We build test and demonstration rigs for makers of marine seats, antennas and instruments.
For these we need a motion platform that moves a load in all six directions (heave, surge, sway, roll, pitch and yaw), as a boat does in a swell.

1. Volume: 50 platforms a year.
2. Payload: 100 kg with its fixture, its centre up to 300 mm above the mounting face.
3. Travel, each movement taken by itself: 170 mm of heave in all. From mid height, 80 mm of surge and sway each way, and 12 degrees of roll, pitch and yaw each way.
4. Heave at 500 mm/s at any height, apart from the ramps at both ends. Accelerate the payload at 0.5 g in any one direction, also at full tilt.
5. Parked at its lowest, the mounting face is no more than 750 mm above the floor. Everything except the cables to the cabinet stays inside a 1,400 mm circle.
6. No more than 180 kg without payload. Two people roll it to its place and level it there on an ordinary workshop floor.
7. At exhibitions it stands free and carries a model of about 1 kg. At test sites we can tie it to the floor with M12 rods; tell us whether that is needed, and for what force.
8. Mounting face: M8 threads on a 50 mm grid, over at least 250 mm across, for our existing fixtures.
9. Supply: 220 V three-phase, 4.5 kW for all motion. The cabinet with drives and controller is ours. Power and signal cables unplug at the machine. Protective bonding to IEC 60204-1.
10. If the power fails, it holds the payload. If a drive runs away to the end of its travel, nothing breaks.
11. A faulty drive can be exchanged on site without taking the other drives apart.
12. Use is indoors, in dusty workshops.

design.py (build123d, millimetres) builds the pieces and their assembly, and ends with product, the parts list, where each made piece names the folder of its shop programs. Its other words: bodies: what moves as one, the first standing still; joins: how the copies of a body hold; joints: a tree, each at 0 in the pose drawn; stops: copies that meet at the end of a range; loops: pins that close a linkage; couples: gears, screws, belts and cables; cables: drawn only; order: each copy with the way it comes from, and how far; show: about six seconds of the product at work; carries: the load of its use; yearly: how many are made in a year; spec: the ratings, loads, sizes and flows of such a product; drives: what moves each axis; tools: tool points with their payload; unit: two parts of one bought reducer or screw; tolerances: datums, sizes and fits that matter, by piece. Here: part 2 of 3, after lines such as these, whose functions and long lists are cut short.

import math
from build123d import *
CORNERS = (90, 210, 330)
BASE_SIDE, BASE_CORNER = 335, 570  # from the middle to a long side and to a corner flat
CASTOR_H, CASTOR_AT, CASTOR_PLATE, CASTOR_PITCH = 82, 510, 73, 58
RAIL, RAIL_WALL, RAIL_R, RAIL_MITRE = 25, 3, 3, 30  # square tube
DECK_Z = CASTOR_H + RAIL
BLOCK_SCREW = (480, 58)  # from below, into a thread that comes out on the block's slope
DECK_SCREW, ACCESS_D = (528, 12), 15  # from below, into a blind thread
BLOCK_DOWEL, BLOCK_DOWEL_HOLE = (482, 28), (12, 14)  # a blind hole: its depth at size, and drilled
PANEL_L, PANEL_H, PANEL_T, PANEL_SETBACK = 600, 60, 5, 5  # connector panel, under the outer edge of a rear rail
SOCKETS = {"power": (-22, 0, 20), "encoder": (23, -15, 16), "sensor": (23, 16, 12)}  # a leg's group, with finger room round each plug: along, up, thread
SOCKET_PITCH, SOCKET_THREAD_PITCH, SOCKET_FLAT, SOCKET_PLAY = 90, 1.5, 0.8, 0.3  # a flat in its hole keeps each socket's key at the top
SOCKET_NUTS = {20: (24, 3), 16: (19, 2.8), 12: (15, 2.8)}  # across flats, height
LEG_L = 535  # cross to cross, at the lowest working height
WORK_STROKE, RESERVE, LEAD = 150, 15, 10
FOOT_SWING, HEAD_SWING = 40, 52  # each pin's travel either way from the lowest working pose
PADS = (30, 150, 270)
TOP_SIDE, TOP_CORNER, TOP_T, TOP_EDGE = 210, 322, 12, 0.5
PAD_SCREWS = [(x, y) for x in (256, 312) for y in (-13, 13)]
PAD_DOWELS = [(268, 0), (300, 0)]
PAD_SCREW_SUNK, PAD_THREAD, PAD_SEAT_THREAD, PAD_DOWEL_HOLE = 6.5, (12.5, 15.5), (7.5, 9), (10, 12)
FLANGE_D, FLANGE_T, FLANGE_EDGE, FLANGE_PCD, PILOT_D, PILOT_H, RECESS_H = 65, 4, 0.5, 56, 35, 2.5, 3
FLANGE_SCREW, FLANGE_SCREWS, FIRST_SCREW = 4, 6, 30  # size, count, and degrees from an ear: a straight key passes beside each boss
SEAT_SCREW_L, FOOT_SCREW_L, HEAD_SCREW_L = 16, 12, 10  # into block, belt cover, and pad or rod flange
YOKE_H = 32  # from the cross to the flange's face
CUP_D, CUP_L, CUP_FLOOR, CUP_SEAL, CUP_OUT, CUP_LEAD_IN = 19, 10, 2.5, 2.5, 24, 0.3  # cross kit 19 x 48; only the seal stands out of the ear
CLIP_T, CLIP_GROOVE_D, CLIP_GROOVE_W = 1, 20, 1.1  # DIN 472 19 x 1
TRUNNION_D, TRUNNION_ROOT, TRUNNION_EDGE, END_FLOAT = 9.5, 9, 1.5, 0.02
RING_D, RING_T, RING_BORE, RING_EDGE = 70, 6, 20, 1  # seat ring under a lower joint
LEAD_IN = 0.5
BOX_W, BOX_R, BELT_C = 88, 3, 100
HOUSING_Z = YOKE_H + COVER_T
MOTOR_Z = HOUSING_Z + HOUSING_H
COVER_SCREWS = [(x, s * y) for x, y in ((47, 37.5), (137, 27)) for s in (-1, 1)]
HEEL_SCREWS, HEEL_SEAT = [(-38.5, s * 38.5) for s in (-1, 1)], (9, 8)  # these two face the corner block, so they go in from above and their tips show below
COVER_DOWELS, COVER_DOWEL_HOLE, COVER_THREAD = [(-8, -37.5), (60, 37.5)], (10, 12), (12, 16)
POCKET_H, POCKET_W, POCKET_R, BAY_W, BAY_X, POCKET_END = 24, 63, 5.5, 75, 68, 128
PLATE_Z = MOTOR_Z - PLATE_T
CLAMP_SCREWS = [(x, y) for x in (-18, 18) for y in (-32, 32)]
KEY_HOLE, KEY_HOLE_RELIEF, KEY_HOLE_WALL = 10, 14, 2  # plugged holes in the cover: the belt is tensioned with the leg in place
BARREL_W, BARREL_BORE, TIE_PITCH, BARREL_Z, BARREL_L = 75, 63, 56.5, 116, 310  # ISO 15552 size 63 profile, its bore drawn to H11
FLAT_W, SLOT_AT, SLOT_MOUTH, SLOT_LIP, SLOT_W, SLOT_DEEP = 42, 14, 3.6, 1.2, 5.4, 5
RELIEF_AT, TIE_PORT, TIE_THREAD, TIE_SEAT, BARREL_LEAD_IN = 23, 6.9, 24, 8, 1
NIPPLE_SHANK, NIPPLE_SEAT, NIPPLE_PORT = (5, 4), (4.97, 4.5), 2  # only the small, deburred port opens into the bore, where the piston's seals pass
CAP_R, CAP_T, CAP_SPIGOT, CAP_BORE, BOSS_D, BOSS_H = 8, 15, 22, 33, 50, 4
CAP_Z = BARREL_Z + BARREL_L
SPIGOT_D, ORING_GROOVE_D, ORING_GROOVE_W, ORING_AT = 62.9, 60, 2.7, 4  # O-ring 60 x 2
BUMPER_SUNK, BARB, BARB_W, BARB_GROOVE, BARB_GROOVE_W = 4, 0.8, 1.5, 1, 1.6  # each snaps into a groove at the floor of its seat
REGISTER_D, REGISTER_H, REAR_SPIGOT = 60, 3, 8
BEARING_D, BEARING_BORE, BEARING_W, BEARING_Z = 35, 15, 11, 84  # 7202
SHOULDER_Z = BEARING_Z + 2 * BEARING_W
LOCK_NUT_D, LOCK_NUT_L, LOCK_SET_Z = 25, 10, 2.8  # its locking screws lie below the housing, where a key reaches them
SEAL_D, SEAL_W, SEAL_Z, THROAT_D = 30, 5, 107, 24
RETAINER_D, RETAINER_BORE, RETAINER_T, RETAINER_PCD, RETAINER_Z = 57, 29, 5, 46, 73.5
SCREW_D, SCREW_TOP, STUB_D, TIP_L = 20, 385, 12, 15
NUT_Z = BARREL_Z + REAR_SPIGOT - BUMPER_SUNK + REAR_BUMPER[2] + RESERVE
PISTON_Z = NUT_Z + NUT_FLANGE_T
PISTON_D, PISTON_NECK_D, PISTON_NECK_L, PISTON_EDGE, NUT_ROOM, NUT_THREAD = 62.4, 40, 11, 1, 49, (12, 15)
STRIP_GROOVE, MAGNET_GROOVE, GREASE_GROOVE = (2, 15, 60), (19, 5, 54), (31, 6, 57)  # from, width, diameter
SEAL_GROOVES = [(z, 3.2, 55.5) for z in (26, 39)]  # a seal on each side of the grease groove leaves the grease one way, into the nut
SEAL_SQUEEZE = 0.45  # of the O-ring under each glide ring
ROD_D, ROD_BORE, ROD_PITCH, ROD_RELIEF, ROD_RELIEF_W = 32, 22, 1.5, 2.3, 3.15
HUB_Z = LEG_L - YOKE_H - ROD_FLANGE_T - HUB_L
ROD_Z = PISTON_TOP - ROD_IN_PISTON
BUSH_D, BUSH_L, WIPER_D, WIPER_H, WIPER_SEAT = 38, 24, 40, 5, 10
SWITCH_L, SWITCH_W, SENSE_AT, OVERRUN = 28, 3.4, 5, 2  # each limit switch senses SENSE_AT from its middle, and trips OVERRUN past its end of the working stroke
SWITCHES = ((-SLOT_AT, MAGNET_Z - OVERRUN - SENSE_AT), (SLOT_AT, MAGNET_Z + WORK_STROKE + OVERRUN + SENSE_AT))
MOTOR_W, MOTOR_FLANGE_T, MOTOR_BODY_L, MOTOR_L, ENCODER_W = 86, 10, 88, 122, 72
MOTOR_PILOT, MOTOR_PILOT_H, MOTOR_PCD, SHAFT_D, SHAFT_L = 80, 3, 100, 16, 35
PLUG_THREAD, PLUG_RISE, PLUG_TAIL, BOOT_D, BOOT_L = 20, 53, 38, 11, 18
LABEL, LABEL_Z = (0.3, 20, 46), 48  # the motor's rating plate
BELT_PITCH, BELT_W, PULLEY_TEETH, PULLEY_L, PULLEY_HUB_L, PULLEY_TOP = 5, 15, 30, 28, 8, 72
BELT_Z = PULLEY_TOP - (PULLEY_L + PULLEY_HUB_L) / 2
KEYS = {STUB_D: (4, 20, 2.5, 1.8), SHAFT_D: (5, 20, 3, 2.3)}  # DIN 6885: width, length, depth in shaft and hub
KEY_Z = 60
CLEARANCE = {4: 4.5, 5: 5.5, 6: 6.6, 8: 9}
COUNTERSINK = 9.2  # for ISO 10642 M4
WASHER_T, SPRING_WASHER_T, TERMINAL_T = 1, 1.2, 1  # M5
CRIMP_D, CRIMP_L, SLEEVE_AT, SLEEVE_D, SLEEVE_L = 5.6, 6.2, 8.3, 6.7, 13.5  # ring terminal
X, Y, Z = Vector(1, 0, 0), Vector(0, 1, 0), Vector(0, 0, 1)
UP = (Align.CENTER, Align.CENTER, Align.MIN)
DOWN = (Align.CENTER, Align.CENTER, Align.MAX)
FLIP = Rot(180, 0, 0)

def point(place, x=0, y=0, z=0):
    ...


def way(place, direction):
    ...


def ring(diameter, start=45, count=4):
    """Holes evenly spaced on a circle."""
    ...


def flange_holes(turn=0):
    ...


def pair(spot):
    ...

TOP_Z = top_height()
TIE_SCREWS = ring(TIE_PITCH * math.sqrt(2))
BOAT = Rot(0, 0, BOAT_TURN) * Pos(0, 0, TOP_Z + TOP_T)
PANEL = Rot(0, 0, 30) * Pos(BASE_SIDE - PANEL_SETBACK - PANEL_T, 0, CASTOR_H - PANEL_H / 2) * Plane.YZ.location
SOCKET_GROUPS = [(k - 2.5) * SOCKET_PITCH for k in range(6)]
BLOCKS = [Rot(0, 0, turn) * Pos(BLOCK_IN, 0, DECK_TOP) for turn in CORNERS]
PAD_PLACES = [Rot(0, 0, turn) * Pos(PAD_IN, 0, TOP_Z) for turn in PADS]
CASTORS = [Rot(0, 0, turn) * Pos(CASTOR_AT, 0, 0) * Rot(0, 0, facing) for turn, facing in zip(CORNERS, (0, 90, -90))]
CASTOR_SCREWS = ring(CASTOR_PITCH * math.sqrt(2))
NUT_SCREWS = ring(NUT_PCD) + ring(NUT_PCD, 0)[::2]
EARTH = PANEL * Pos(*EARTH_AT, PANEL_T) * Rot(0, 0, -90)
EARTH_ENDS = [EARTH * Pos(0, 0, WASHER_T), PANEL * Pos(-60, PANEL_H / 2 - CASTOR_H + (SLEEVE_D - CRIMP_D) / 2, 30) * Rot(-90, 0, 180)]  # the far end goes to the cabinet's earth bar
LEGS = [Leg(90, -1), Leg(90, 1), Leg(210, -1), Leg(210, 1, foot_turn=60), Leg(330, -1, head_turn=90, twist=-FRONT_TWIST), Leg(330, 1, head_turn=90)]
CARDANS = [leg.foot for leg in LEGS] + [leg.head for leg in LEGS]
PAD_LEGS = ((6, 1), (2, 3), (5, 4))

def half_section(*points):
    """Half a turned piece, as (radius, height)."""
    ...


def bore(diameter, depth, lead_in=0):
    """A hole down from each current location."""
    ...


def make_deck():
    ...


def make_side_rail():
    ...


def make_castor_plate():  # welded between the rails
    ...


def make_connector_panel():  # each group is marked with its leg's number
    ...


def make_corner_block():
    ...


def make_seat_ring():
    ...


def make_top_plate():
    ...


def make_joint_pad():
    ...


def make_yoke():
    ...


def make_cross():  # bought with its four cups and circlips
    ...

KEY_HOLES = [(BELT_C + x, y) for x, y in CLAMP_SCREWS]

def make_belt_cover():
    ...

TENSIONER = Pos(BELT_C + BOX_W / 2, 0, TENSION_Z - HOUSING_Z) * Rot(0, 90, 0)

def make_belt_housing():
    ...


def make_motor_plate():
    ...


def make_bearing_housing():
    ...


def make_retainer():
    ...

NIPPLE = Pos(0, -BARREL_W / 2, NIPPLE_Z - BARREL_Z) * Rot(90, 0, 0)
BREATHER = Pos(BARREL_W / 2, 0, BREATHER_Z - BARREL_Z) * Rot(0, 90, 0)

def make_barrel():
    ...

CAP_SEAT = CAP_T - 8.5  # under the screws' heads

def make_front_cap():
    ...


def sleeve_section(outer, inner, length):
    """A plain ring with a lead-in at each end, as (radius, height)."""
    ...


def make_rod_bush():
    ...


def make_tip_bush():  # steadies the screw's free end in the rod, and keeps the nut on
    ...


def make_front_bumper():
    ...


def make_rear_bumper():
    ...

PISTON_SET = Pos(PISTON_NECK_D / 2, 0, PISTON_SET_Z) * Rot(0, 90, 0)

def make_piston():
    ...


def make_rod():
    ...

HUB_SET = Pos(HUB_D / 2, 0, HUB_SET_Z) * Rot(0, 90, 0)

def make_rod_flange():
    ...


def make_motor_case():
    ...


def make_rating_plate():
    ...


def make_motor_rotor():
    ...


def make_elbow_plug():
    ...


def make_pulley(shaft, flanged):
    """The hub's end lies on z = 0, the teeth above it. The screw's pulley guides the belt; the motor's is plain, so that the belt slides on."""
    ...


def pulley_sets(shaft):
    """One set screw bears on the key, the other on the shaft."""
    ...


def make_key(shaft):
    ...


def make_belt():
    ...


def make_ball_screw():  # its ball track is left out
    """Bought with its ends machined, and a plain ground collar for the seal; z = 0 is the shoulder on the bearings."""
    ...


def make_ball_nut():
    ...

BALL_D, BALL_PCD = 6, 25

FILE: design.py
def make_bearing_outer():
    with BuildPart() as outer:
        revolve(half_section(*sleeve_section(BEARING_D, BALL_PCD + 3.6, BEARING_W)), Axis.Z)
        with Locations((0, 0, BEARING_W / 2)):
            Torus(BALL_PCD / 2, BALL_D / 2 + 0.02, mode=Mode.SUBTRACT)
        with BuildSketch(Plane.XY.offset(LEAD_IN), Plane.XY.offset(BEARING_W - LEAD_IN - 1)):  # a lip seal in each face keeps the grease in for life
            Circle(BEARING_D / 2 - 2)
            Circle((BALL_PCD - 3.6) / 2 + 0.02, mode=Mode.SUBTRACT)
        extrude(amount=1)
    return outer.part


def make_bearing_inner():
    with BuildPart() as inner:  # its row of balls is drawn as one ring
        revolve(half_section(*sleeve_section(BALL_PCD - 3.6, BEARING_BORE, BEARING_W)), Axis.Z)
        with Locations((0, 0, BEARING_W / 2)):
            Torus(BALL_PCD / 2, BALL_D / 2)
    return inner.part


LOCK_SETS = [Rot(0, 0, turn) * Pos(LOCK_NUT_D / 2, 0, LOCK_SET_Z) * Rot(0, 90, 0) for turn in (0, 180)]


def make_lock_nut():
    """Two brass-tipped screws lock it on the journal's thread."""
    r, out = BEARING_BORE / 2, LOCK_NUT_D / 2
    with BuildPart() as nut:
        revolve(half_section((r, 0), (out, 0), (out, LOCK_NUT_L - 1), (out - 2, LOCK_NUT_L), (r, LOCK_NUT_L)), Axis.Z)
        with PolarLocations(out, 4, start_angle=45):
            Box(4, 4, 2 * LOCK_NUT_L, mode=Mode.SUBTRACT)
        with Locations(*LOCK_SETS):
            bore(4, out)
    return nut.part


# ======== Bought: seals, rings and fittings

def make_shaft_seal():
    r, out = SCREW_D / 2, SEAL_D / 2
    with BuildPart() as seal:
        revolve(half_section((r + 1.2, 0), (out, 0), (out, SEAL_W), (out - 1.2, SEAL_W), (out - 1.2, 1.4), (r + 2, 1.4), (r + 2, SEAL_W - 0.4), (r + 1, SEAL_W - 0.4), (r, 3.6)), Axis.Z)
    return seal.part


def make_wiper():
    r, out = ROD_D / 2, WIPER_D / 2
    with BuildPart() as wiper:
        revolve(half_section((r + 0.8, 0), (out, 0), (out, WIPER_H), (r + 2.2, WIPER_H), (r + 0.8, WIPER_H + 2), (r, WIPER_H + 2), (r + 0.8, WIPER_H - 1)), Axis.Z)
    return wiper.part


def make_o_ring():  # drawn round; the barrel squeezes it by a quarter
    with BuildPart() as o_ring:
        Torus(ORING_GROOVE_D / 2 + 1, 1)
    return o_ring.part


def make_piston_seal():  # glide ring and the O-ring under it are drawn as one
    _, width, diameter = SEAL_GROOVES[0]
    with BuildPart() as seal:
        revolve(half_section(*sleeve_section(BARREL_BORE, diameter - 2 * SEAL_SQUEEZE, width - 0.2)), Axis.Z)
    return seal.part


def make_split_band(groove, outer):
    _, width, diameter = groove
    with BuildPart() as band:
        with BuildSketch():
            Circle(outer / 2)
            Circle(diameter / 2, mode=Mode.SUBTRACT)
            Rectangle(outer, 3, align=(Align.MIN, Align.CENTER), mode=Mode.SUBTRACT)
        extrude(amount=width - 0.1)
    return band.part


def make_needle_cup():
    """The closed end lies on z = 0."""
    r, inner = CUP_D / 2, TRUNNION_D / 2 + 0.01  # needles and lip seal are drawn as one lining
    with BuildPart() as cup:
        revolve(half_section((0, 0), (r - 0.4, 0), (r, -0.4), (r, CUP_SEAL - CUP_L), (r - 1, CUP_SEAL - CUP_L - 0.5), (r - 1.5, -CUP_L), (inner, -CUP_L), (inner, -CUP_FLOOR), (0, -CUP_FLOOR)), Axis.Z)
    return cup.part


def make_cup_circlip():
    outer = CLIP_GROOVE_D / 2
    with BuildPart() as clip:
        with BuildSketch():
            Circle(outer)
            with Locations((0, -0.45)):
                Circle(outer - 1.75, mode=Mode.SUBTRACT)
            with Locations((-4.2, -6.1), (4.2, -6.1)):
                Circle(2)
                Circle(1, mode=Mode.SUBTRACT)
            Rectangle(4.6, 2 * outer, align=(Align.CENTER, Align.MAX), mode=Mode.SUBTRACT)
        extrude(amount=CLIP_T)
    return clip.part


def make_tip_circlip():
    with BuildPart() as clip:
        with BuildSketch():
            with Locations((0, 0.36)):
                Circle(7.2)
            with Locations((-3.4, -6.5), (3.4, -6.5)):
                Circle(1.7)
                Circle(0.85, mode=Mode.SUBTRACT)
            Circle(5.75, mode=Mode.SUBTRACT)
            Rectangle(3.3, 12, align=(Align.CENTER, Align.MAX), mode=Mode.SUBTRACT)
        extrude(amount=1)
    return clip.part


def make_grease_nipple():
    r, length = NIPPLE_SHANK[0] / 2, NIPPLE_SHANK[1]
    with BuildPart() as nipple:
        revolve(half_section((1.25, -length), (r - 0.4, -length), (r, 0.4 - length), (r, 0), (3, 0), (3, 3), (2.45, 4.4), (2.45, 5.8), (3.25, 6.8), (3.25, 7.9), (1.6, 10.5), (0, 10.5), (0, 3), (1.25, 3)), Axis.Z)
        with BuildSketch():
            RegularPolygon(3.5, 6, major_radius=False, rotation=30)
            Circle(2, mode=Mode.SUBTRACT)
        extrude(amount=3)
    return nipple.part


def make_breather():
    with BuildPart() as breather:
        revolve(half_section((1.5, -5), (3, -5), (3, 0), (3.5, 0), (3.5, 4), (2.5, 6), (0, 6), (0, 3), (1.5, 3)), Axis.Z)
        with BuildSketch():
            RegularPolygon(4, 6, major_radius=False)
            Circle(2, mode=Mode.SUBTRACT)
        extrude(amount=3)
    return breather.part


def make_hole_plug():
    """Its head lies on z = 0, and four fingers catch behind the wall."""
    shank, barb = KEY_HOLE / 2 - 0.05, KEY_HOLE / 2 + 0.3
    with BuildPart() as plug:
        revolve(half_section((0, 0), (shank - 1, 0), (shank - 1, -9), (shank - 0.5, -9), (barb, -KEY_HOLE_WALL - 0.6), (shank, -KEY_HOLE_WALL), (shank, 0), (6.5, 0), (6.5, 1), (6, 1.5), (0, 1.5)), Axis.Z)
        with Locations((0, 0, -0.8)), PolarLocations(0, 2, angular_range=180):
            Box(2 * KEY_HOLE, 1.4, 9, align=DOWN, mode=Mode.SUBTRACT)
    return plug.part


def make_limit_switch():
    """It drops into a barrel slot, whose mouth is at y = 0, and its own screw clamps it there."""
    with BuildPart() as switch:
        Box(SWITCH_W, SLOT_DEEP, SWITCH_L, align=(Align.CENTER, Align.MIN, Align.CENTER))
        chamfer(switch.edges().filter_by(Axis.Z), 0.3)
    return switch.part


COUPLER_L = 48


def make_sensor_coupler():
    with BuildPart() as coupler:
        revolve(half_section((0, 0), (3.5, 0), (5, 10), (5, 18), (6, 18), (6, 30), (5, 30), (5, 38), (3.5, COUPLER_L), (0, COUPLER_L)), Axis.Z)
    return coupler.part


SOCKET_TAIL = 24


def make_panel_socket(thread):
    """It goes through the panel from outside, and a nut holds it; the leg's cable ends in the clamp behind."""
    r = thread / 2
    with BuildPart() as socket:
        revolve(half_section((0, -SOCKET_TAIL), (r - 2, -SOCKET_TAIL), (r - 1, 4 - SOCKET_TAIL), (r - 1, -9), (r, -8), (r, 16), (r - 1.5, 16), (r - 1.5, 8), (0, 8)), Axis.Z)
        with BuildSketch():
            RegularPolygon(r + 1.5, 6, major_radius=False, rotation=30)
        extrude(amount=4)
        with Locations((0, r - 1.5, 8)):
            Box(2, 2, 8, align=UP)  # its key
        with Locations((0, SOCKET_FLAT - r, 0)):
            Box(thread, thread, SOCKET_TAIL, align=(Align.CENTER, Align.MAX, Align.MAX), mode=Mode.SUBTRACT)
    return socket.part


def make_socket_nut(thread):
    flats, height = SOCKET_NUTS[thread]
    with BuildPart() as nut:
        with BuildSketch():
            RegularPolygon(flats / 2, 6, major_radius=False)
            Circle(thread / 2, mode=Mode.SUBTRACT)
        extrude(amount=height)
    return nut.part


def make_cap_screw(size, length):
    head, key = {5: (8.5, 4), 6: (10, 5), 8: (13, 6)}[size]
    with BuildPart() as screw:
        revolve(half_section((0, -length), (size / 2 - 0.6, -length), (size / 2, 0.6 - length), (size / 2, 0), (head / 2, 0), (head / 2, 0.9 * size), (0.45 * head, size), (0, size)), Axis.Z)
        with BuildSketch(Plane.XY.offset(size)):
            RegularPolygon(key / 2, 6, major_radius=False)
        extrude(amount=-0.55 * size, mode=Mode.SUBTRACT)
    return screw.part


def make_button_screw(length):  # M4
    with BuildPart() as screw:
        revolve(half_section((0, -length), (1.55, -length), (2, 0.48 - length), (2, 0), (3.8, 0), (3.8, 0.33), (3.45, 0.88), (1.55, 2.2), (0, 2.2)), Axis.Z)
        with BuildSketch(Plane.XY.offset(2.2)):
            RegularPolygon(1.25, 6, major_radius=False)
        extrude(amount=-1.4, mode=Mode.SUBTRACT)
    return screw.part


def make_washer():  # M5
    with BuildPart() as washer:
        Cylinder(10 / 2, WASHER_T, align=UP)
        Hole(5.3 / 2)
    return washer.part


def make_washer_screw(length):
    """M5 with a captive washer, whose face lies on z = 0."""
    with BuildPart() as screw:
        Cylinder(10 / 2, WASHER_T, align=UP)
        with Locations((0, 0, WASHER_T)):
            add(make_cap_screw(5, length))
    return screw.part


def make_spring_washer():  # M5, pressed flat
    with BuildPart() as washer:
        Cylinder(9.2 / 2, SPRING_WASHER_T, align=UP)
        Hole(5.6 / 2)
        with Locations(Pos(9.2 / 2, 0, SPRING_WASHER_T / 2) * Rot(30, 0, 0)):
            Box(9.2 / 2, 0.32, 4 * SPRING_WASHER_T, mode=Mode.SUBTRACT)
    return washer.part


def make_ring_terminal():
    """The wire leaves along +x."""
    with BuildPart() as terminal:
        with BuildSketch():
            Circle(9.5 / 2)
            Rectangle(SLEEVE_AT - 0.2, 0.85 * CRIMP_D, align=(Align.MIN, Align.CENTER))
            Circle(5.3 / 2, mode=Mode.SUBTRACT)
        extrude(amount=TERMINAL_T)
        with BuildSketch(Plane.YZ.offset(SLEEVE_AT - 0.8)):
            with Locations((0, CRIMP_D / 2)):
                Circle(CRIMP_D / 2)
                Circle(CRIMP_D / 2 - TERMINAL_T, mode=Mode.SUBTRACT)
        extrude(amount=CRIMP_L)
    return terminal.part


def make_terminal_sleeve():
    with BuildPart() as sleeve:
        with BuildSketch(Plane.YZ.offset(SLEEVE_AT)):
            with Locations((0, CRIMP_D / 2)):
                Circle(SLEEVE_D / 2)
                Circle(CRIMP_D / 2 + 0.03, mode=Mode.SUBTRACT)
        extrude(amount=SLEEVE_L)
        fillet(sleeve.edges().filter_by(GeomType.CIRCLE).group_by(Axis.X)[-1].sort_by(SortBy.RADIUS)[-1], 0.2)
    return sleeve.part


def make_countersunk_screw(length):  # M4
    with BuildPart() as screw:
        revolve(half_section((0, -length), (1.6, -length), (2, 0.4 - length), (2, -2.48), (4.48, 0), (0, 0)), Axis.Z)
        with BuildSketch():
            RegularPolygon(1.25, 6, major_radius=False)
        extrude(amount=-1.76, mode=Mode.SUBTRACT)
    return screw.part


def make_set_screw(size, length):
    with BuildPart() as screw:
        revolve(half_section((0, -length), (0.38 * size, -length), (size / 2, 0.12 * size - length), (size / 2, 0), (0, 0)), Axis.Z)
        with BuildSketch():
            RegularPolygon(size / 4, 6, major_radius=False)
        extrude(amount=-0.39 * length, mode=Mode.SUBTRACT)
    return screw.part


def make_dowel(diameter, length):
    r, tip = diameter / 2, diameter / 10
    with BuildPart() as dowel:
        revolve(half_section((0, 0), (r - tip, 0), (r, tip), (r, length - tip), (r - tip, length), (0, length)), Axis.Z)
    return dowel.part


# ======== Bought: levelling castor, standing on its pad

CASTOR_WHEEL = Pos(-26, 0, 27) * Rot(90, 0, 0)
CASTOR_PAD_X, THUMB_WHEEL_Z, CASTOR_PLATE_T = 14, 54, 4


def make_castor_frame():
    with BuildPart() as frame:
        with BuildSketch(Plane.XY.offset(8)) as skirt:
            Circle(34)
            with Locations((-26, 0)):
                RectangleRounded(56, 44, 14)
            fillet([v for v in skirt.vertices() if -30 < v.X < -20], 8)
        extrude(amount=60)
        fillet(frame.edges().group_by(Axis.Z)[0], 7)
        with Locations((-52, 0, 68)):
            Box(34, 60, 34, rotation=(0, 45, 0), mode=Mode.SUBTRACT)
        with Locations((0, 0, 60)):
            Cylinder(29, CASTOR_H - 60, align=UP)  # swivel head
        with BuildSketch(Plane.XY.offset(CASTOR_H)):
            RectangleRounded(CASTOR_PLATE, CASTOR_PLATE, 7)
            with Locations(*CASTOR_SCREWS):
                Circle(CLEARANCE[6] / 2, mode=Mode.SUBTRACT)
        extrude(amount=-CASTOR_PLATE_T)
        with Locations((8, 0, THUMB_WHEEL_Z - 10)):  # window for the thumb
            Box(30, 80, 21, align=(Align.MIN, Align.CENTER, Align.MIN), mode=Mode.SUBTRACT)
        with Locations((6, 0, THUMB_WHEEL_Z)):
            Cylinder(27, 10, align=UP, mode=Mode.SUBTRACT)
        with Locations(CASTOR_WHEEL):
            Cylinder(26, 26, mode=Mode.SUBTRACT)
        with Locations((CASTOR_PAD_X, 0, 0)):
            Cylinder(14, 14, align=UP, mode=Mode.SUBTRACT)
            Cylinder(6, THUMB_WHEEL_Z, align=UP, mode=Mode.SUBTRACT)
    return frame.part


def make_castor_thumb_wheel():
    with BuildPart() as wheel:
        with BuildSketch():
            Circle(26)
            with PolarLocations(27, 12):
                Circle(4, mode=Mode.SUBTRACT)
        extrude(amount=10)
    return wheel.part


def make_castor_wheel():
    with BuildPart() as wheel:
        Cylinder(25, 26)
        fillet(wheel.edges().filter_by(GeomType.CIRCLE), 3)
    return wheel.part


def make_castor_pad():
    with BuildPart() as pad:
        revolve(half_section((0, 0), (19, 0), (19, 5), (14, 7.5), (14, 14), (6, 14), (6, THUMB_WHEEL_Z), (0, THUMB_WHEEL_Z)), Axis.Z)
    return pad.part


# ======== The display load: a model speedboat, bow toward +x, standing on z = 0

HULL = [(-180, 18, 46, 26, 54, 56, 74), (-100, 10, 48, 22, 57, 54, 77), (0, 7, 47, 20, 57, 52, 76), (100, 5, 40, 20, 51, 49, 69),
        (175, 6, 27, 24, 38, 45, 61), (228, 20, 12, 31, 21, 42, 51), (270, 38, 1, 39, 2, 40, 41.5)]  # x, keel, chine (y, z), sheer (y, z), crown
CABIN = [(-168, 30, 80), (-150, 36, 92), (-100, 40, 97), (-45, 38, 97), (-15, 34, 89), (22, 24, 72)]  # x, half width, roof
WINDOWS = [[(-78, 92), (-55, 92), (-55, 83), (-68, 84)], [(-48, 92), (-34, 90), (-10, 78), (-44, 80)], [(-30, 99), (-14, 99), (14, 76), (-4, 78), (-28, 90)]]


def boat_cabin():
    with BuildPart() as cabin:
        for x, half, roof in CABIN:
            with BuildSketch(Plane.YZ.offset(x)):
                with BuildLine():
                    Spline((half, 56), (0.72 * half, roof - 5), (0, roof), (-0.72 * half, roof - 5), (-half, 56))
                    Line((-half, 56), (half, 56))
                make_face()
        loft()
    return cabin.part


def boat_window_cut():
    with BuildPart() as cut:
        with BuildSketch(Plane.XZ):
            for window in WINDOWS:
                Polygon(*window[::-1], align=None)
        extrude(amount=50, both=True)
    return cut.part


def make_boat_windows():
    with BuildPart() as windows:
        add(boat_cabin())
        add(boat_window_cut(), mode=Mode.INTERSECT)
        add(boat_window_bar())
    return windows.part


def boat_window_bar():
    with BuildPart() as bar:
        with Locations((-36, 0, 85.5)):
            Box(60, 10, 2)
    return bar.part


def make_boat_hull():
    with BuildPart() as hull:
        for x, keel, chine_y, chine_z, sheer_y, sheer_z, crown in HULL:
            with BuildSketch(Plane.YZ.offset(x)):
                with BuildLine():
                    Polyline((-sheer_y, sheer_z), (-chine_y, chine_z), (0, keel), (chine_y, chine_z), (sheer_y, sheer_z))
                    ThreePointArc((sheer_y, sheer_z), (0, crown), (-sheer_y, sheer_z))
                make_face()
        loft()
        add(boat_cabin())
        add(boat_window_cut(), mode=Mode.SUBTRACT)
        add(boat_window_bar(), mode=Mode.SUBTRACT)
        with Locations((-62, 0, 0)):
            Box(68, 30, 18, align=UP)  # the battery box, on which it stands
        with Locations((135, 0, 0)):
            Box(50, 6, 12, align=UP)  # keel skid
        with BuildSketch(Plane.XZ):  # stern drive
            Polygon((-192, 24), (-178, 22), (-178, 54), (-183, 54), (-192, 32), align=None)
        extrude(amount=7, both=True)
        add(make_boat_fins(), mode=Mode.SUBTRACT)
    return hull.part


def make_boat_fins():
    with BuildPart() as fins:  # wing and rudder, on one post
        with BuildSketch(Plane.XZ):
            Polygon((-156, 107), (-124, 104), (-121, 109), (-159, 113), align=None)
        extrude(amount=36, both=True)
        with BuildSketch(Plane.XZ):
            Polygon((-148, 84), (-126, 84), (-124, 106), (-155, 109), align=None)
        extrude(amount=22, both=True)
        with BuildSketch(Plane.XZ):
            Polygon((-172, 3), (-166, 3), (-167, 30), (-140, 86), (-144, 86), (-175, 30), align=None)
        extrude(amount=2, both=True)
    return fins.part


def make_boat_propeller():
    with BuildPart() as propeller:
        Cylinder(3, 9, align=UP)
        with PolarLocations(7, 3):
            with Locations(Pos(0, 0, 5) * Rot(35, 0, 0)):
                Cylinder(6, 1.2)
    return propeller.part


# ======== Cables

CABLE_D = {"power": 8, "encoder": 6.5, "sensor": 4.5}
LAY = {"power": (-3.4, -0.6), "encoder": (3.9, -1.5), "sensor": (2.2, 3.8)}  # where each lies in its bundle: across and up
BUNDLE_D = 15
# Each leg's three cables hang free to the first point of their bundle, which runs under the base to the panel.
BUNDLES = [
    [(167, 495, 105), (150, 460, 35), (95, 405, 14), (20, 360, 22), (-45, 300, 45), (-50, 200, 62)],
    [(-167, 495, 105), (-155, 455, 35), (-135, 360, 14), (-120, 260, 20), (-100, 170, 45), (-45, 125, 62)],
    [(-512, -103, 105), (-475, -90, 35), (-390, -60, 14), (-280, -40, 14), (-170, -25, 30), (-60, 20, 60)],
    [(-302, -358, 82), (-264, -358, 62), (-216, -358, 72), (-178, -358, 93), (-143, -350, 126), (-132, -295, 136), (-148, -160, 128), (-82, -25, 127), (30, 22, 127), (190, -20, 127), (290, -170, 127),
     (322, -290, 131), (348, -346, 134), (398, -356, 117), (445, -356, 88), (486, -335, 60), (514, -292, 44), (524, -235, 40), (495, -175, 48), (420, -160, 56), (300, -185, 58), (150, -170, 60), (60, -90, 62), (45, -30, 64)],
    [(339, -356, 87), (400, -340, 51), (451, -335, 28), (498, -324, 22), (520, -268, 20), (518, -200, 22), (465, -150, 32), (380, -150, 34), (270, -170, 38), (175, -160, 44), (118, -128, 50), (118, -78, 58)],
    [(490, -100, 135), (512, -100, 90), (543, -108, 58), (562, -119, 43), (576, -146, 25), (539, -170, 15), (480, -164, 9), (400, -150, 11), (320, -185, 16), (240, -218, 28), (185, -205, 42), (180, -155, 54)],
]
LOOPS = {  # the free loops of the two front legs
    (3, "power"): [(-264, -393, 278), (-224, -385, 246), (-238, -378, 196), (-300, -368, 132)],
    (3, "encoder"): [(-258, -394, 275), (-285, -380, 205), (-322, -362, 128)],
    (3, "sensor"): [(-268, -398, 335), (-275, -396, 265), (-305, -378, 195), (-336, -360, 122)],
    (4, "power"): [(330, -485, 210), (304, -452, 152), (294, -392, 102)],
    (4, "encoder"): [(291, -507, 290), (286, -484, 246), (288, -430, 205), (312, -385, 138)],
    (4, "sensor"): [(186, -402, 195), (164, -388, 138), (182, -372, 70), (235, -360, 60), (290, -357, 80)],
}
SOCKET_OF = (5, 4, 3, 2, 1, 0)  # each leg's group on the panel
SPARE_TURNS = (1, 3)  # on these legs the lower switch's spare lead is wound round the encoder cap
MARKERS = [(3, 1), (5, 3)]  # leg and point of its bundle
TIES = [(3, 3), (3, 6), (5, 2), (3, 13), (3, 16), (4, 2), (4, 5), (0, 1), (1, 1), (2, 1)]


def headings(points):
    """The direction of a smooth line at each of its points."""
    steps = [(b - a).normalized() for a, b in zip(points, points[1:])]
    return [steps[0], *[(a + b).normalized() for a, b in zip(steps, steps[1:])], steps[-1]]


def bundle_places(leg):
    """A frame at each point of a leg's bundle: z along it, x across, y up."""
    points, places, across = [*map(Vector, BUNDLES[leg]), point(PANEL, SOCKET_GROUPS[SOCKET_OF[leg]], 0, -130)], [], None
    for at, heading in zip(points, headings(points)):
        across = Z.cross(heading) if across is None else across - heading * across.dot(heading)
        places.append(Plane(at, across.normalized(), heading).location)
    return places


def leg_cable(n, kind):
    leg, body = LEGS[n], f"cylinder {n + 1}"
    start = leg.coupler * FLIP if kind == "sensor" else leg.plugs[kind == "encoder"] * Pos(PLUG_TAIL + BOOT_L, 0, PLUG_RISE) * Rot(0, 90, 0)
    socket = sockets(kind)[SOCKET_OF[n]] * Pos(0, 0, -SOCKET_TAIL)
    spread = {"power": -12, "encoder": 12, "sensor": 22}[kind]
    loop = LOOPS.get((n, kind)) or [point(leg.flank, 398 + spread, -leg.side * y, z) for y, z in [(262, 335)] * (kind == "sensor") + [(322 - spread, 205)]]
    points = [start.position, *map(Vector, loop), *[point(place, *LAY[kind]) for place in bundle_places(n)], socket.position]
    ways = [way(start, Z), *headings(points)[1:-1], way(socket, Z)]
    return {"d": CABLE_D[kind], "finish": "black rubber", "through": [[body if k == 0 else "base", p, w] for k, (p, w) in enumerate(zip(points, ways))]}


def switch_lead(n, switch):
    """Three cores, from a limit switch round the barrel to the sensor plug."""
    leg, (x, z), face = LEGS[n], SWITCHES[switch], -BARREL_W / 2
    z += (SWITCH_L / 2 - 3) * (1 if switch else -1)
    route = [(x, face, z), (x + 10, face - 14, z + (-2 if switch else 12))]
    if leg.twist:
        route += [(36, face - 10, 310), (44, face - 8, 225), (70, face - 50, 212)] if switch else [(30, face - 14, 200), (66, face - 52, 208)]
    elif n in SPARE_TURNS and not switch:
        route += [(60, -50, 174), (120, -48, 178), (152, -8, 180), (142, 36, 176), (100, 49, 172), (60, 36, 178), (47, 6, 210), (47, 2, 305), (46, 16, 322)]
    else:
        route += [] if switch else [(10, face - 8, 225), (10, face - 7, 310), (24, face - 9, 340)]
        route += [(43, face - 6, 332)] if leg.side < 0 else [(42, face - 7, 343), (48, -14, 343), (46, 16, 330)]
    points = [*[point(leg.cylinder, *p) for p in route], point(leg.coupler, z=COUPLER_L)]
    ways = [way(leg.cylinder, -Y), *headings(points)[1:-1], way(leg.coupler, -Z)]
    return {"d": 2.5, "finish": "grey plastic", "through": [[f"cylinder {n + 1}", p, w] for p, w in zip(points, ways)]}


def earth_lead():
    """6 mm2, from the frame's earth screw to the cabinet."""
    near, far = [end * Pos(SLEEVE_AT + CRIMP_L - 0.8, 0, CRIMP_D / 2) * Rot(0, 90, 0) for end in EARTH_ENDS]
    points, ways = [near.position, point(near, z=20), point(far, z=160), far.position], [way(near, Z), way(near, Z), way(far, -Z), way(far, -Z)]
    return {"d": 4.6, "finish": "#8fb52a plastic", "through": [["base", p, w] for p, w in zip(points, ways)]}


def make_cable_marker():
    with BuildPart() as marker:
        Cylinder(BUNDLE_D / 2 + 0.8, 34)
        Hole(BUNDLE_D / 2 + 0.3)
    return marker.part


def make_cable_tie():
    with BuildPart() as tie:
        Cylinder(BUNDLE_D / 2 + 1.1, 3.6)
        with Locations((0, BUNDLE_D / 2 + 2, 0)):
            Box(6, 4, 6)
        Hole(BUNDLE_D / 2)
    return tie.part


# ======== Assembly

def on_cylinders(*places):
    return [leg.cylinder * place for leg in LEGS for place in places]


def spots(points, z, turn=Location(), x=0):
    return [Pos(x + px, py, z) * turn for px, py in points]


def flange_screws(yoke):
    return [yoke * place for place in spots(flange_holes(), FLANGE_T - YOKE_H)]


def at_corners(turns, places):
    return [Rot(0, 0, turn) * place for turn in turns for place in places]


def sockets(kind):
    x, y, _ = SOCKETS[kind]
    return [PANEL * Pos(group + x, y, PANEL_T) for group in SOCKET_GROUPS]


def socket_nuts(kind):
    return [socket * Pos(0, 0, -PANEL_T) * FLIP for socket in sockets(kind)]


def key_seat(shaft):
    return Pos(shaft / 2 - KEYS[shaft][2], 0, KEY_Z) * Rot(0, 90, 0)


MOTOR_AXIS = Pos(BELT_C, 0, 0) * Rot(0, 0, 180)
PULLEY = Pos(0, 0, PULLEY_TOP) * FLIP
BUSH_Z = CAP_Z - CAP_SPIGOT + BUMPER_SUNK
SUNK = (COUNTERSINK - 2.24 * 4) / 2  # a countersunk head lies so far under the face

if __name__ == "__main__":
    def copies(piece, places):
        return [place * piece for place in places]

    assembly = Compound(children=[
        Pos(0, 0, DECK_Z) * make_deck(),  # Deck-1
        *copies(make_side_rail(), at_corners((0, 120, 240), [Pos(0, RAIL / 2 - BASE_SIDE, CASTOR_H + RAIL / 2)])),  # Side rail
        *copies(make_castor_plate(), at_corners(CORNERS, [Pos(CASTOR_AT, 0, CASTOR_H)])),  # Castor plate
        PANEL * make_connector_panel(),  # Connector panel-1
        *copies(make_panel_socket(20), sockets("power")),  # Power socket
        *copies(make_panel_socket(16), sockets("encoder")),  # Encoder socket
        *copies(make_panel_socket(12), sockets("sensor")),  # Sensor socket
        *copies(make_socket_nut(20), socket_nuts("power")),  # Large panel nut
        *copies(make_socket_nut(16), socket_nuts("encoder")),  # Medium panel nut
        *copies(make_socket_nut(12), socket_nuts("sensor")),  # Small panel nut
        EARTH * make_washer(),  # Earth washer-1
        *copies(make_ring_terminal(), EARTH_ENDS),  # Earth terminal
        *copies(make_terminal_sleeve(), EARTH_ENDS),  # Earth terminal sleeve
        EARTH * Pos(0, 0, WASHER_T + TERMINAL_T) * make_spring_washer(),  # Earth spring washer-1
        EARTH * Pos(0, 0, WASHER_T + TERMINAL_T + SPRING_WASHER_T) * make_cap_screw(5, 8),  # Earth screw-1
        *copies(make_corner_block(), BLOCKS),  # Corner block
        *copies(make_cap_screw(8, 25), at_corners(CORNERS, spots(pair(BLOCK_SCREW), DECK_Z, FLIP))),  # Block screw
        *copies(make_cap_screw(8, 25), at_corners(CORNERS, spots(pair(DECK_SCREW), DECK_Z, FLIP))),  # Deck screw
        *copies(make_dowel(8, 20), at_corners(CORNERS, spots(pair(BLOCK_DOWEL), DECK_Z + 1))),  # Block dowel
        *copies(make_castor_frame(), CASTORS),  # Castor frame
        *copies(make_castor_wheel(), [castor * CASTOR_WHEEL for castor in CASTORS]),  # Castor wheel
        *copies(make_castor_thumb_wheel(), [castor * Pos(6, 0, THUMB_WHEEL_Z) for castor in CASTORS]),  # Castor thumb wheel
        *copies(make_castor_pad(), [castor * Pos(CASTOR_PAD_X, 0, 0) for castor in CASTORS]),  # Castor pad
        *copies(make_cap_screw(6, 12), [castor * place for castor in CASTORS for place in spots(CASTOR_SCREWS, CASTOR_H - CASTOR_PLATE_T, FLIP)]),  # Castor screw
        *copies(make_seat_ring(), [leg.foot.seat_yoke * Pos(0, 0, -YOKE_H - RING_T) for leg in LEGS]),  # Seat ring
        *copies(make_yoke(), [yoke for joint in CARDANS for yoke in (joint.seat_yoke, joint.leg_yoke)]),  # Yoke
        *copies(make_cross(), [joint.cross for joint in CARDANS]),  # Cross
        *copies(make_needle_cup(), [cup * Pos(0, 0, CUP_OUT) for joint in CARDANS for cup in joint.cups]),  # Needle bearing cup
        *copies(make_cup_circlip(), [cup * Pos(0, 0, CUP_OUT) for joint in CARDANS for cup in joint.cups]),  # Cup circlip
        *copies(make_button_screw(SEAT_SCREW_L), [place for leg in LEGS for place in flange_screws(leg.foot.seat_yoke)]),  # Seat screw
        *copies(make_button_screw(FOOT_SCREW_L), [place for leg in LEGS for place in flange_screws(leg.foot.leg_yoke)]),  # Foot screw
        *copies(make_button_screw(HEAD_SCREW_L), [place for leg in LEGS for yoke in (leg.head.seat_yoke, leg.head.leg_yoke) for place in flange_screws(yoke)]),  # Head screw
        *copies(make_belt_cover(), on_cylinders(Pos(0, 0, YOKE_H))),  # Belt cover

        *copies(make_cap_screw(5, 20), on_cylinders(*spots(COVER_SCREWS, YOKE_H, FLIP))),  # Cover screw
        *copies(make_cap_screw(5, 45), on_cylinders(*spots(HEEL_SCREWS, MOTOR_Z - HEEL_SEAT[1]))),  # Heel screw
        *copies(make_hole_plug(), on_cylinders(*spots(KEY_HOLES, YOKE_H, FLIP))),  # Hole plug
        *copies(make_dowel(6, 16), on_cylinders(*spots(COVER_DOWELS, HOUSING_Z - 7))),  # Cover dowel
        *copies(make_belt_housing(), on_cylinders(Pos(0, 0, HOUSING_Z))),  # Belt housing
        *copies(make_cap_screw(8, 60), on_cylinders(*spots(TIE_SCREWS, MOTOR_Z - TIE_SEAT, FLIP))),  # Housing screw
        *copies(make_motor_plate(), on_cylinders(Pos(BELT_C, 0, PLATE_Z))),  # Motor plate
        *copies(make_washer_screw(12), on_cylinders(*spots(CLAMP_SCREWS, HOUSING_Z + POCKET_H, FLIP, BELT_C))),  # Plate screw
        *copies(make_countersunk_screw(16), on_cylinders(Pos(0, 0, HOUSING_Z) * TENSIONER * Pos(0, 0, -SUNK))),  # Tension screw
        *copies(make_motor_case(), [leg.motor for leg in LEGS]),  # Servo motor
        *copies(make_rating_plate(), [leg.motor * Pos(1 - MOTOR_W / 2, 0, LABEL_Z) for leg in LEGS]),  # Rating plate
        *copies(make_motor_rotor(), on_cylinders(MOTOR_AXIS * Pos(0, 0, MOTOR_Z))),  # Motor rotor
        *copies(make_cap_screw(6, 20), on_cylinders(*spots(ring(MOTOR_PCD), MOTOR_Z + MOTOR_FLANGE_T, x=BELT_C))),  # Motor screw
        *copies(make_elbow_plug(), [leg.plugs[0] for leg in LEGS]),  # Power plug
        *copies(make_elbow_plug(), [leg.plugs[1] for leg in LEGS]),  # Encoder plug
        *copies(make_pulley(SHAFT_D, False), on_cylinders(MOTOR_AXIS * PULLEY)),  # Motor pulley
        *copies(make_key(SHAFT_D), on_cylinders(MOTOR_AXIS * key_seat(SHAFT_D))),  # Motor key
        *copies(make_pulley(STUB_D, True), on_cylinders(PULLEY)),  # Screw pulley
        *copies(make_key(STUB_D), on_cylinders(key_seat(STUB_D))),  # Screw key
        *copies(make_set_screw(5, 6), on_cylinders(*[axis * PULLEY * place for axis, d in ((MOTOR_AXIS, SHAFT_D), (Location(), STUB_D)) for place in pulley_sets(d)])),  # Pulley set screw
        *copies(make_belt(), on_cylinders(Pos(0, 0, BELT_Z))),  # Timing belt
        *copies(make_bearing_housing(), on_cylinders(Pos(0, 0, MOTOR_Z))),  # Bearing housing
        *copies(make_bearing_outer(), on_cylinders(Pos(0, 0, BEARING_Z), Pos(0, 0, SHOULDER_Z) * FLIP)),  # Bearing outer ring
        *copies(make_bearing_inner(), on_cylinders(Pos(0, 0, BEARING_Z), Pos(0, 0, SHOULDER_Z) * FLIP)),  # Bearing inner ring
        *copies(make_lock_nut(), on_cylinders(Pos(0, 0, BEARING_Z - LOCK_NUT_L))),  # Lock nut
        *copies(make_set_screw(4, 5), on_cylinders(*[Pos(0, 0, BEARING_Z - LOCK_NUT_L) * place for place in LOCK_SETS])),  # Locking screw
        *copies(make_retainer(), on_cylinders(Pos(0, 0, RETAINER_Z))),  # Retainer
        *copies(make_countersunk_screw(12), on_cylinders(*spots(ring(RETAINER_PCD, 0), RETAINER_Z + SUNK, FLIP))),  # Retainer screw
        *copies(make_shaft_seal(), on_cylinders(Pos(0, 0, SEAL_Z))),  # Shaft seal
        *copies(make_ball_screw(), on_cylinders(Pos(0, 0, SHOULDER_Z))),  # Ball screw
        *copies(make_ball_nut(), on_cylinders(Pos(0, 0, NUT_Z))),  # Ball nut
        *copies(make_cap_screw(6, 20), on_cylinders(*spots(NUT_SCREWS, NUT_Z, FLIP))),  # Nut screw
        *copies(make_tip_bush(), on_cylinders(Pos(0, 0, SCREW_TOP))),  # Tip bush
        *copies(make_tip_circlip(), on_cylinders(Pos(0, 0, SCREW_TOP + TIP_L))),  # Tip circlip
        *copies(make_piston(), on_cylinders(Pos(0, 0, PISTON_Z))),  # Piston
        *copies(make_split_band(STRIP_GROOVE, BARREL_BORE - 0.08), on_cylinders(Pos(0, 0, PISTON_Z + STRIP_GROOVE[0]))),  # Guide strip
        *copies(make_split_band(MAGNET_GROOVE, PISTON_D - 0.4), on_cylinders(Pos(0, 0, PISTON_Z + MAGNET_GROOVE[0]))),  # Magnet ring
        *copies(make_piston_seal(), on_cylinders(*[Pos(0, 0, PISTON_Z + z) for z, _, _ in SEAL_GROOVES])),  # Piston seal
        *copies(make_set_screw(5, 6), on_cylinders(Pos(0, 0, PISTON_Z) * PISTON_SET)),  # Piston set screw
        *copies(make_rod(), on_cylinders(Pos(0, 0, ROD_Z))),  # Rod
        *copies(make_rod_flange(), [leg.rod * Pos(0, 0, HUB_Z) for leg in LEGS]),  # Rod flange
        *copies(make_set_screw(4, 4), [leg.rod * Pos(0, 0, HUB_Z) * HUB_SET for leg in LEGS]),  # Hub set screw
        *copies(make_barrel(), on_cylinders(Pos(0, 0, BARREL_Z))),  # Barrel
        *copies(make_o_ring(), on_cylinders(Pos(0, 0, BARREL_Z + ORING_AT), Pos(0, 0, CAP_Z - ORING_AT))),  # O-ring
        *copies(make_rear_bumper(), on_cylinders(Pos(0, 0, BARREL_Z + REAR_SPIGOT - BUMPER_SUNK))),  # Rear bumper
        *copies(make_front_bumper(), on_cylinders(Pos(0, 0, BUSH_Z) * FLIP)),  # Front bumper
        *copies(make_front_cap(), on_cylinders(Pos(0, 0, CAP_Z))),  # Front cap
        *copies(make_cap_screw(8, 25), on_cylinders(*spots(TIE_SCREWS, CAP_Z + CAP_SEAT))),  # Cap screw
        *copies(make_rod_bush(), on_cylinders(Pos(0, 0, BUSH_Z))),  # Rod bush
        *copies(make_wiper(), on_cylinders(Pos(0, 0, CAP_Z + CAP_T + BOSS_H - WIPER_SEAT))),  # Wiper
        *copies(make_grease_nipple(), on_cylinders(Pos(0, 0, BARREL_Z) * NIPPLE)),  # Grease nipple
        *copies(make_breather(), on_cylinders(Pos(0, 0, BARREL_Z) * BREATHER)),  # Breather
        *copies(make_limit_switch(), on_cylinders(*[Pos(x, -BARREL_W / 2, z) for x, z in SWITCHES])),  # Limit switch
        *copies(make_sensor_coupler(), [leg.coupler for leg in LEGS]),  # Sensor plug
        Pos(0, 0, TOP_Z) * make_top_plate(),  # Top plate-1
        *copies(make_joint_pad(), PAD_PLACES),  # Joint pad
        *copies(make_cap_screw(6, 16), at_corners(PADS, spots(PAD_SCREWS, TOP_Z + TOP_T - PAD_SCREW_SUNK))),  # Pad screw
        *copies(make_dowel(6, 16), at_corners(PADS, spots(PAD_DOWELS, TOP_Z - 9))),  # Pad dowel
        BOAT * make_boat_hull(),  # Boat hull-1
        BOAT * make_boat_windows(),  # Boat windows-1
        BOAT * make_boat_fins(),  # Boat wing-1
        BOAT * Pos(-192, 0, 28) * Rot(0, -90, 0) * make_boat_propeller(),  # Boat propeller-1
        *copies(make_cable_marker(), [bundle_places(leg)[k] for leg, k in MARKERS]),  # Cable marker
        *copies(make_cable_tie(), [bundle_places(leg)[k] for leg, k in TIES]),  # Cable tie
    ])


# ======== The product

def of(name, n, each=1):
    """The copies of a piece on leg, joint or corner n (from 1), which has `each` of them."""
    return [f"{name}-{(n - 1) * each + k + 1}" for k in range(each)]


def made(folder, material, finish, **more):
    return {"folder": folder, "material": material, "finish": finish, **more}


def bought(name, material, finish, grams, **more):
    return {"bought": name, "material": material, "finish": finish, "grams": grams, **more}


def standard(name):
    return {"bought": name, "finish": "zinc steel"}


def thread(male, d, pitch, start, end):
    return {"male": male, "d": d, "pitch": pitch, "from": start, "to": end}


def put(names, direction=None, travel=40, **more):
    return {"put": [names] if isinstance(names, str) else names, **({"from": direction, "travel": travel} if direction is not None else {}), **more}


def yoke_parts(j, leg_side):
    """One yoke of joint j with its cups and circlips."""
    return [of("Yoke", j, 2)[leg_side], *[name for piece in ("Needle bearing cup", "Cup circlip") for name in of(piece, j, 4)[2 * leg_side:2 * leg_side + 2]]]


def head_screws(n, leg_side):
    """The screws of leg n's upper yoke on the pad, or of that on the rod."""
    return of("Head screw", 2 * n - 1 + leg_side, FLANGE_SCREWS)


TILT_AT, TILT = (13.5, 0, -22.5), 24  # a yoke and its cross are tilted about this point of the yoke, so that one trunnion leaves its ear
THREADING = [(-7, 0, 2.5), (-14, 0, 0), (-23, 0, 55)]  # the cross's way on from there, in its own frame: over that ear's crown, and out


def closing_steps(j, leg_side, cross):
    """The cross is threaded into one yoke. Both cups are pressed in line, and backed up against circlips picked to leave no end float."""
    joint, (_, *parts) = CARDANS[j - 1], yoke_parts(j, leg_side)
    yoke, cups = (joint.seat_yoke, joint.leg_yoke)[leg_side], joint.cups[2 * leg_side:2 * leg_side + 2]
    return [put(cross, turn={"at": point(yoke, *TILT_AT), "axis": way(yoke, Y), "angle": TILT}, path=[way(yoke * Rot(0, TILT, 0), move) for move in THREADING]),
            *[put(name, way(cup, Z), 30) for name, cup in zip(parts, 2 * cups)]]


def bolting_steps(name, yoke, screws, length):
    """A yoke and its screws, three from each side: their heads come in under the bosses, and a straight key passes beside these."""
    half = FLANGE_SCREWS // 2
    return [put(name, way(yoke, Z), 20), *[put(row, path=[way(yoke, move) for move in ((0, 0, length + 0.2), (0, side * 6, 0), (0, 0, 40))]) for side, row in ((1, screws[:half]), (-1, screws[half:]))]]


def cardan_steps(j, carrier, seat_screws, leg_screws, lengths):
    """Each yoke of joint j is bolted on before it is closed. The leg's half is closed first, on its belt cover or rod flange."""
    (seat, leg), joint = of("Yoke", j, 2), CARDANS[j - 1]
    return [{"group": f"fork {j}", "steps": [put(carrier), *bolting_steps(leg, joint.leg_yoke, leg_screws, lengths[1]), *closing_steps(j, 1, f"Cross-{j}")]},
            *bolting_steps(seat, joint.seat_yoke, seat_screws, lengths[0]), *closing_steps(j, 0, f"@fork {j}")]


def corner_steps(k):
    """A corner block gets its two joints on the bench, in the order that leaves the press a straight way to every cup."""
    steps = [put(f"Corner block-{k}")]
    for n in (2 * k, 2 * k - 1):
        steps += [put(f"Seat ring-{n}", way(LEGS[n - 1].foot.seat_yoke, Z), 20), *cardan_steps(n, f"Belt cover-{n}", of("Seat screw", n, FLANGE_SCREWS), of("Foot screw", n, FLANGE_SCREWS), (SEAT_SCREW_L, FOOT_SCREW_L))]
    return {"group": f"corner {k}", "steps": steps}


def pad_steps(k):
    """A pad gets its two joints in the same way."""
    steps = [put(f"Joint pad-{k}")]
    for n in PAD_LEGS[k - 1]:
        steps += cardan_steps(n + 6, f"Rod flange-{n}", head_screws(n, 0), head_screws(n, 1), (HEAD_SCREW_L, HEAD_SCREW_L))
    return {"group": f"pad {k}", "steps": steps}


def cylinder_steps(n):
    leg = LEGS[n - 1]
    up, down, x, y = leg.axis, -leg.axis, way(leg.cylinder, X), way(leg.cylinder, Y)
    one = lambda name: f"{name}-{n}"
    o_rings, outer, inner = (of(name, n, 2) for name in ("O-ring", "Bearing outer ring", "Bearing inner ring"))
    set_screws = of("Pulley set screw", n, 4)
    return {"group": f"cylinder {n}", "steps": [
        put(one("Bearing housing")), put(one("Shaft seal"), down, 45), put([outer[1], inner[1]], down), put([outer[0], inner[0]], down), put(one("Rear bumper"), up, 20), put(o_rings[0], up, 20),
        {"group": f"screw {n}", "steps": [
            put([one("Ball screw"), one("Ball nut")]), put(one("Piston"), up, 260), put(of("Nut screw", n, 6), down, 30), put(one("Guide strip"), in_place="wound"), put(one("Magnet ring"), in_place="opened"),
            *[put(seal, up, 220) for seal in of("Piston seal", n, 2)],
            put(one("Tip bush"), up, 30), put(one("Tip circlip"), up, 10), put(one("Rod"), up, 210), put(one("Piston set screw"), x, 20)]},
        put(f"@screw {n}", up, 100), put(one("Lock nut"), down, 50), *[put(name, side, 20) for name, side in zip(of("Locking screw", n, 2), (x, -x))],
        put(one("Retainer"), down, 50), put(of("Retainer screw", n, 4), down, 20),
        put(one("Screw key"), x, 20), put(one("Screw pulley"), down), put(set_screws[2], x, 20), put(set_screws[3], -y, 20),
        put(one("Barrel"), up, 390), put(of("Limit switch", n, 2), -y, 20), put(one("Grease nipple"), -y, 20), put(one("Breather"), x, 20),
        {"group": f"cap {n}", "steps": [put(one("Front cap")), put(one("Rod bush"), down), put(one("Front bumper"), down, 20), put(one("Wiper"), up, 20), put(o_rings[1], down, 30)]},
        put(f"@cap {n}", up, 110), put(of("Cap screw", n, 4), up),
        {"group": f"housing {n}", "steps": [put(one("Belt housing")), put(of("Cover dowel", n, 2), down, 20)]},
        put(f"@housing {n}", down, 60), put(of("Housing screw", n, 4), down, 100),
        {"group": f"motor {n}", "steps": [
            put([one("Servo motor"), one("Motor rotor"), one("Rating plate")]), put(one("Motor key"), -x, 20), put(one("Motor pulley"), down), put(set_screws[0], -x, 50), put(set_screws[1], y, 50), put(one("Motor plate"), down, 60), put(of("Motor screw", n, 4), up, 140)]},
        put(f"@motor {n}", up, 60),
        put(one("Timing belt"), in_place="wound"),  # endless: it is hooked over the screw's pulley and slid onto the motor's
        put(one("Tension screw"), x, 25), put(of("Plate screw", n, 4), down)]}


def order():
    """The base, on trestles, gets its three corners. The cylinders go onto their covers one at a time, led by their dowels, and lean in a stand.

    The top is set on that stand, clear of the rods' ends. One rod at a time, its brake released by 24 V, is drawn out and screwed into its flange by its flats.
    In service the top is propped, and a whole leg or joint comes off at its yoke flanges, whose screws a ball-ended 2.5 mm hex key reaches."""
    steps, out = [put("Deck-1")], way(PANEL, Z)
    steps += [put(name, -Z) for name in (*of("Side rail", 1, 3), *of("Castor plate", 1, 3), "Connector panel-1")]
    for socket, nut in (("Power", "Large"), ("Encoder", "Medium"), ("Sensor", "Small")):
        steps += [put(of(f"{socket} socket", 1, 6), out), put(of(f"{nut} panel nut", 1, 6), -out)]
    steps += [put(names, out, 60) for names in ("Earth washer-1", ["Earth terminal-1", "Earth terminal sleeve-1"], "Earth spring washer-1", "Earth screw-1", ["Earth terminal-2", "Earth terminal sleeve-2"])]
    steps += [put(of("Block dowel", 1, 6), Z)]
    top = [put("Top plate-1"), put(of("Pad dowel", 1, 6), -Z, 20)]
    for k in (1, 2, 3):
        steps += [corner_steps(k), put(f"@corner {k}", Z, 60), put(of("Block screw", k, 2) + of("Deck screw", k, 2), -Z, 60),
                  put([f"Castor {part}-{k}" for part in ("frame", "wheel", "thumb wheel", "pad")], -Z), put(of("Castor screw", k, 4), -Z, 20)]
        top += [pad_steps(k), put(f"@pad {k}", -Z), put(of("Pad screw", k, 4), Z, 30)]
    for n, leg in enumerate(LEGS, 1):
        steps += [cylinder_steps(n), put(f"@cylinder {n}", leg.axis, 20), put(of("Cover screw", n, 4), -leg.axis), put(of("Heel screw", n, 2), leg.axis, 60), put(of("Hole plug", n, 4), -leg.axis, 20)]
    steps += [{"group": "top", "steps": top}, put("@top", Z, 120)]
    for n, leg in enumerate(LEGS, 1):
        steps += [put(f"Hub set screw-{n}", way(leg.rod * HUB_SET, Z), 20),
                  put(f"Power plug-{n}", way(leg.plugs[0], Z), 20), put(f"Encoder plug-{n}", way(leg.plugs[1], Z), 20), put(f"Sensor plug-{n}", way(leg.cylinder, Y) * leg.side, 30)]
    steps += [put(of("Cable marker", 1, len(MARKERS)) + of("Cable tie", 1, len(TIES)), in_place="tied")]
    return steps + [put([f"Boat {part}-1" for part in ("hull", "windows", "wing", "propeller")], Z)]


def rod_parts(n):
    return [f"{name}-{n}" for name in ("Ball nut", "Piston", "Guide strip", "Magnet ring", "Piston set screw", "Rod", "Rod flange", "Hub set screw")] + of("Nut screw", n, 6) + of("Piston seal", n, 2)


def bodies():
    found = {"base": ["Deck-1"], "platform": ["Top plate-1", *of("Joint pad", 1, 3), *of("Pad screw", 1, 12), *of("Pad dowel", 1, 6), *[f"Boat {part}-1" for part in ("hull", "windows", "wing", "propeller")]]}
    fixed = {"Belt cover": 1, "Cover screw": 4, "Heel screw": 2, "Hole plug": 4, "Cover dowel": 2, "Foot screw": FLANGE_SCREWS, "Belt housing": 1, "Housing screw": 4, "Motor plate": 1, "Plate screw": 4, "Tension screw": 1, "Servo motor": 1, "Motor screw": 4,
             "Rating plate": 1, "Power plug": 1, "Encoder plug": 1, "Timing belt": 1, "Bearing housing": 1, "Bearing outer ring": 2, "Retainer": 1, "Retainer screw": 4, "Shaft seal": 1, "Barrel": 1, "O-ring": 2, "Rear bumper": 1, "Front bumper": 1,
             "Front cap": 1, "Cap screw": 4, "Rod bush": 1, "Wiper": 1, "Grease nipple": 1, "Breather": 1, "Limit switch": 2, "Sensor plug": 1}
    for n in range(1, 7):
        found["platform"] += yoke_parts(n + 6, 0) + head_screws(n, 0)
        found[f"lower cross {n}"] = [f"Cross-{n}"]
        found[f"cylinder {n}"] = [name for piece, each in fixed.items() for name in of(piece, n, each)] + yoke_parts(n, 1)
        found[f"rotor {n}"] = [f"Motor rotor-{n}", f"Motor key-{n}", f"Motor pulley-{n}", *of("Pulley set screw", n, 4)[:2]]
        found[f"screw {n}"] = [f"{name}-{n}" for name in ("Ball screw", "Screw key", "Screw pulley", "Lock nut", "Tip bush", "Tip circlip")] + of("Bearing inner ring", n, 2) + of("Locking screw", n, 2) + of("Pulley set screw", n, 4)[2:]
        found[f"rod {n}"] = rod_parts(n) + yoke_parts(n + 6, 1) + head_screws(n, 1)
        found[f"upper cross {n}"] = [f"Cross-{n + 6}"]
    return found


def pivot(name, on, moves, yoke, swing):
    return {"name": name, "type": "hinge", "on": on, "moves": moves, "at": yoke.position, "axis": way(yoke, X), "range": [-swing, swing]}


def joints():
    found = []
    for n, leg in enumerate(LEGS, 1):
        found += [
            pivot(f"foot {n} seat pin", "base", f"lower cross {n}", leg.foot.seat_yoke, FOOT_SWING),
            pivot(f"foot {n} leg pin", f"lower cross {n}", f"cylinder {n}", leg.foot.leg_yoke, FOOT_SWING),
            {"name": f"leg {n}", "type": "turn-slide", "on": f"cylinder {n}", "moves": f"rod {n}", "at": point(leg.cylinder, z=CAP_Z), "axis": leg.axis, "range": [-RESERVE, WORK_STROKE + RESERVE]},
            {"name": f"ball screw {n}", "type": "hinge", "on": f"cylinder {n}", "moves": f"screw {n}", "at": point(leg.cylinder, z=BEARING_Z + BEARING_W), "axis": leg.axis},
            {"name": f"motor {n}", "type": "hinge", "on": f"cylinder {n}", "moves": f"rotor {n}", "at": leg.motor.position, "axis": leg.axis},
            pivot(f"head {n} rod pin", f"rod {n}", f"upper cross {n}", leg.head.leg_yoke, HEAD_SWING)]
    return found + [pivot("head 1 pad pin", "upper cross 1", "platform", LEGS[0].head.seat_yoke, HEAD_SWING)]


def joins():
    found = [["Connector panel-1", "Side rail-2", "weld"]]  # MIG stitch welds, all from below
    for k in (1, 2, 3):
        found += [[f"Side rail-{k}", "Deck-1", "weld"], [f"Castor plate-{k}", f"Side rail-{k % 3 + 1}", "weld"], [f"Castor plate-{k}", f"Side rail-{(k + 1) % 3 + 1}", "weld"]]
        found += [[name, "Deck-1", "press"] for name in of("Block dowel", k, 2)] + [[name, "Top plate-1", "press"] for name in of("Pad dowel", k, 2)]
    found += [["Boat hull-1", "Top plate-1", "rests"]]  # removable tape under its battery box keeps it from sliding
    found += [[cup, yoke_parts(j, s)[0], "press"] for j in range(1, 13) for s in (0, 1) for cup in yoke_parts(j, s)[1:3]]
    for n in range(1, 7):
        found += [[f"Rear bumper-{n}", f"Bearing housing-{n}", "snap"], [f"Front bumper-{n}", f"Front cap-{n}", "snap"]]
        found += [[f"Shaft seal-{n}", f"Bearing housing-{n}", "press"], [f"Rod bush-{n}", f"Front cap-{n}", "press"], [f"Wiper-{n}", f"Front cap-{n}", "press"]]
        found += [[f"Grease nipple-{n}", f"Barrel-{n}", "press"]] + [[name, f"Belt cover-{n}", "snap"] for name in of("Hole plug", n, 4)]
        found += [[name, f"Belt housing-{n}", "press"] for name in of("Cover dowel", n, 2)] + [[name, f"Barrel-{n}", "clamp"] for name in of("Limit switch", n, 2)]
    return found


def doweled(holes, z):
    return {"general": "ISO 2768-mK", "features": [{"at": [x, y, z], "position": 0.02} for x, y in holes]}


def pose(surge=0, sway=0, heave=0, roll=0, pitch=0, yaw=0):
    """The six strokes for a pose of the top plate."""
    middle = Pos(0, 0, TOP_Z)
    top = Pos(surge, sway, heave) * middle * Rot(roll, pitch, yaw) * middle.inverse()
    return {f"leg {n}.slide": round((point(top * leg.head.cross) - leg.foot.cross.position).length - LEG_L, 1) for n, leg in enumerate(LEGS, 1)}


GREY, BLACK = "#b4b6b3 paint", "#161616 anodised"
STEEL, ALUMINIUM = "mild steel S235", "aluminium 6061-T6"
MOTOR = "AC servo motor 750 W, 220 V, 2.4 N m, 3000 rpm, 86 mm frame, with thermal protector, 24 V brake 3.2 N m and 17-bit absolute encoder"
BALL_SCREW = "ball screw and nut 20 x 10, nut DIN 69051 B ordered with its lube hole in the body, ends machined, with seal collar, 18.3 kN"
BEARING = "angular contact ball bearing 7202 B-2RS, 15 x 35 x 11, sealed on both sides and greased for life, for matched pairs"
CASTOR = "levelling castor, 50 mm wheel, 82 mm high, 250 kg"
TERMINAL = "crimp ring terminal M5, yellow, 4-6 mm2"
MODEL = "model speedboat, 470 mm"
MOTOR_TORQUE, MOTOR_PEAK, MOTOR_RPM, EFFICIENCY = 2.4, 7.2, 3000, 0.87  # ball screw and belt
THRUST = 2000 * math.pi * EFFICIENCY / LEAD  # newtons for each N m
PAYLOAD = 100
PLUG = [thread(False, PLUG_THREAD, 1, (0, 0, 1), (0, 0, 12))]

product = {
    "name": "Six-DOF motion platform (Stewart hexapod robot)",
    "yearly": 50,
    "pieces": {
        "Deck": made("deck", STEEL, GREY),
        "Side rail": made("side_rail", STEEL, GREY),
        "Castor plate": made("castor_plate", STEEL, GREY),
        "Connector panel": made("connector_panel", STEEL, GREY),
        "Corner block": made("corner_block", ALUMINIUM, GREY),
        "Seat ring": made("seat_ring", ALUMINIUM, GREY),
        "Top plate": made("top_plate", ALUMINIUM, GREY),
        "Joint pad": made("joint_pad", STEEL, GREY),
        "Yoke": made("yoke", "alloy steel 42CrMo4", GREY),  # made here: they swing twice as far as a cardan shaft's; quenched and tempered to 35 HRC, with their fits ground after
        "Belt cover": made("belt_cover", ALUMINIUM, BLACK),
        "Belt housing": made("belt_housing", ALUMINIUM, BLACK),
        "Motor plate": made("motor_plate", ALUMINIUM, BLACK),
        "Bearing housing": made("bearing_housing", ALUMINIUM, BLACK),
        "Retainer": made("retainer", "steel C45", "blackened steel"),
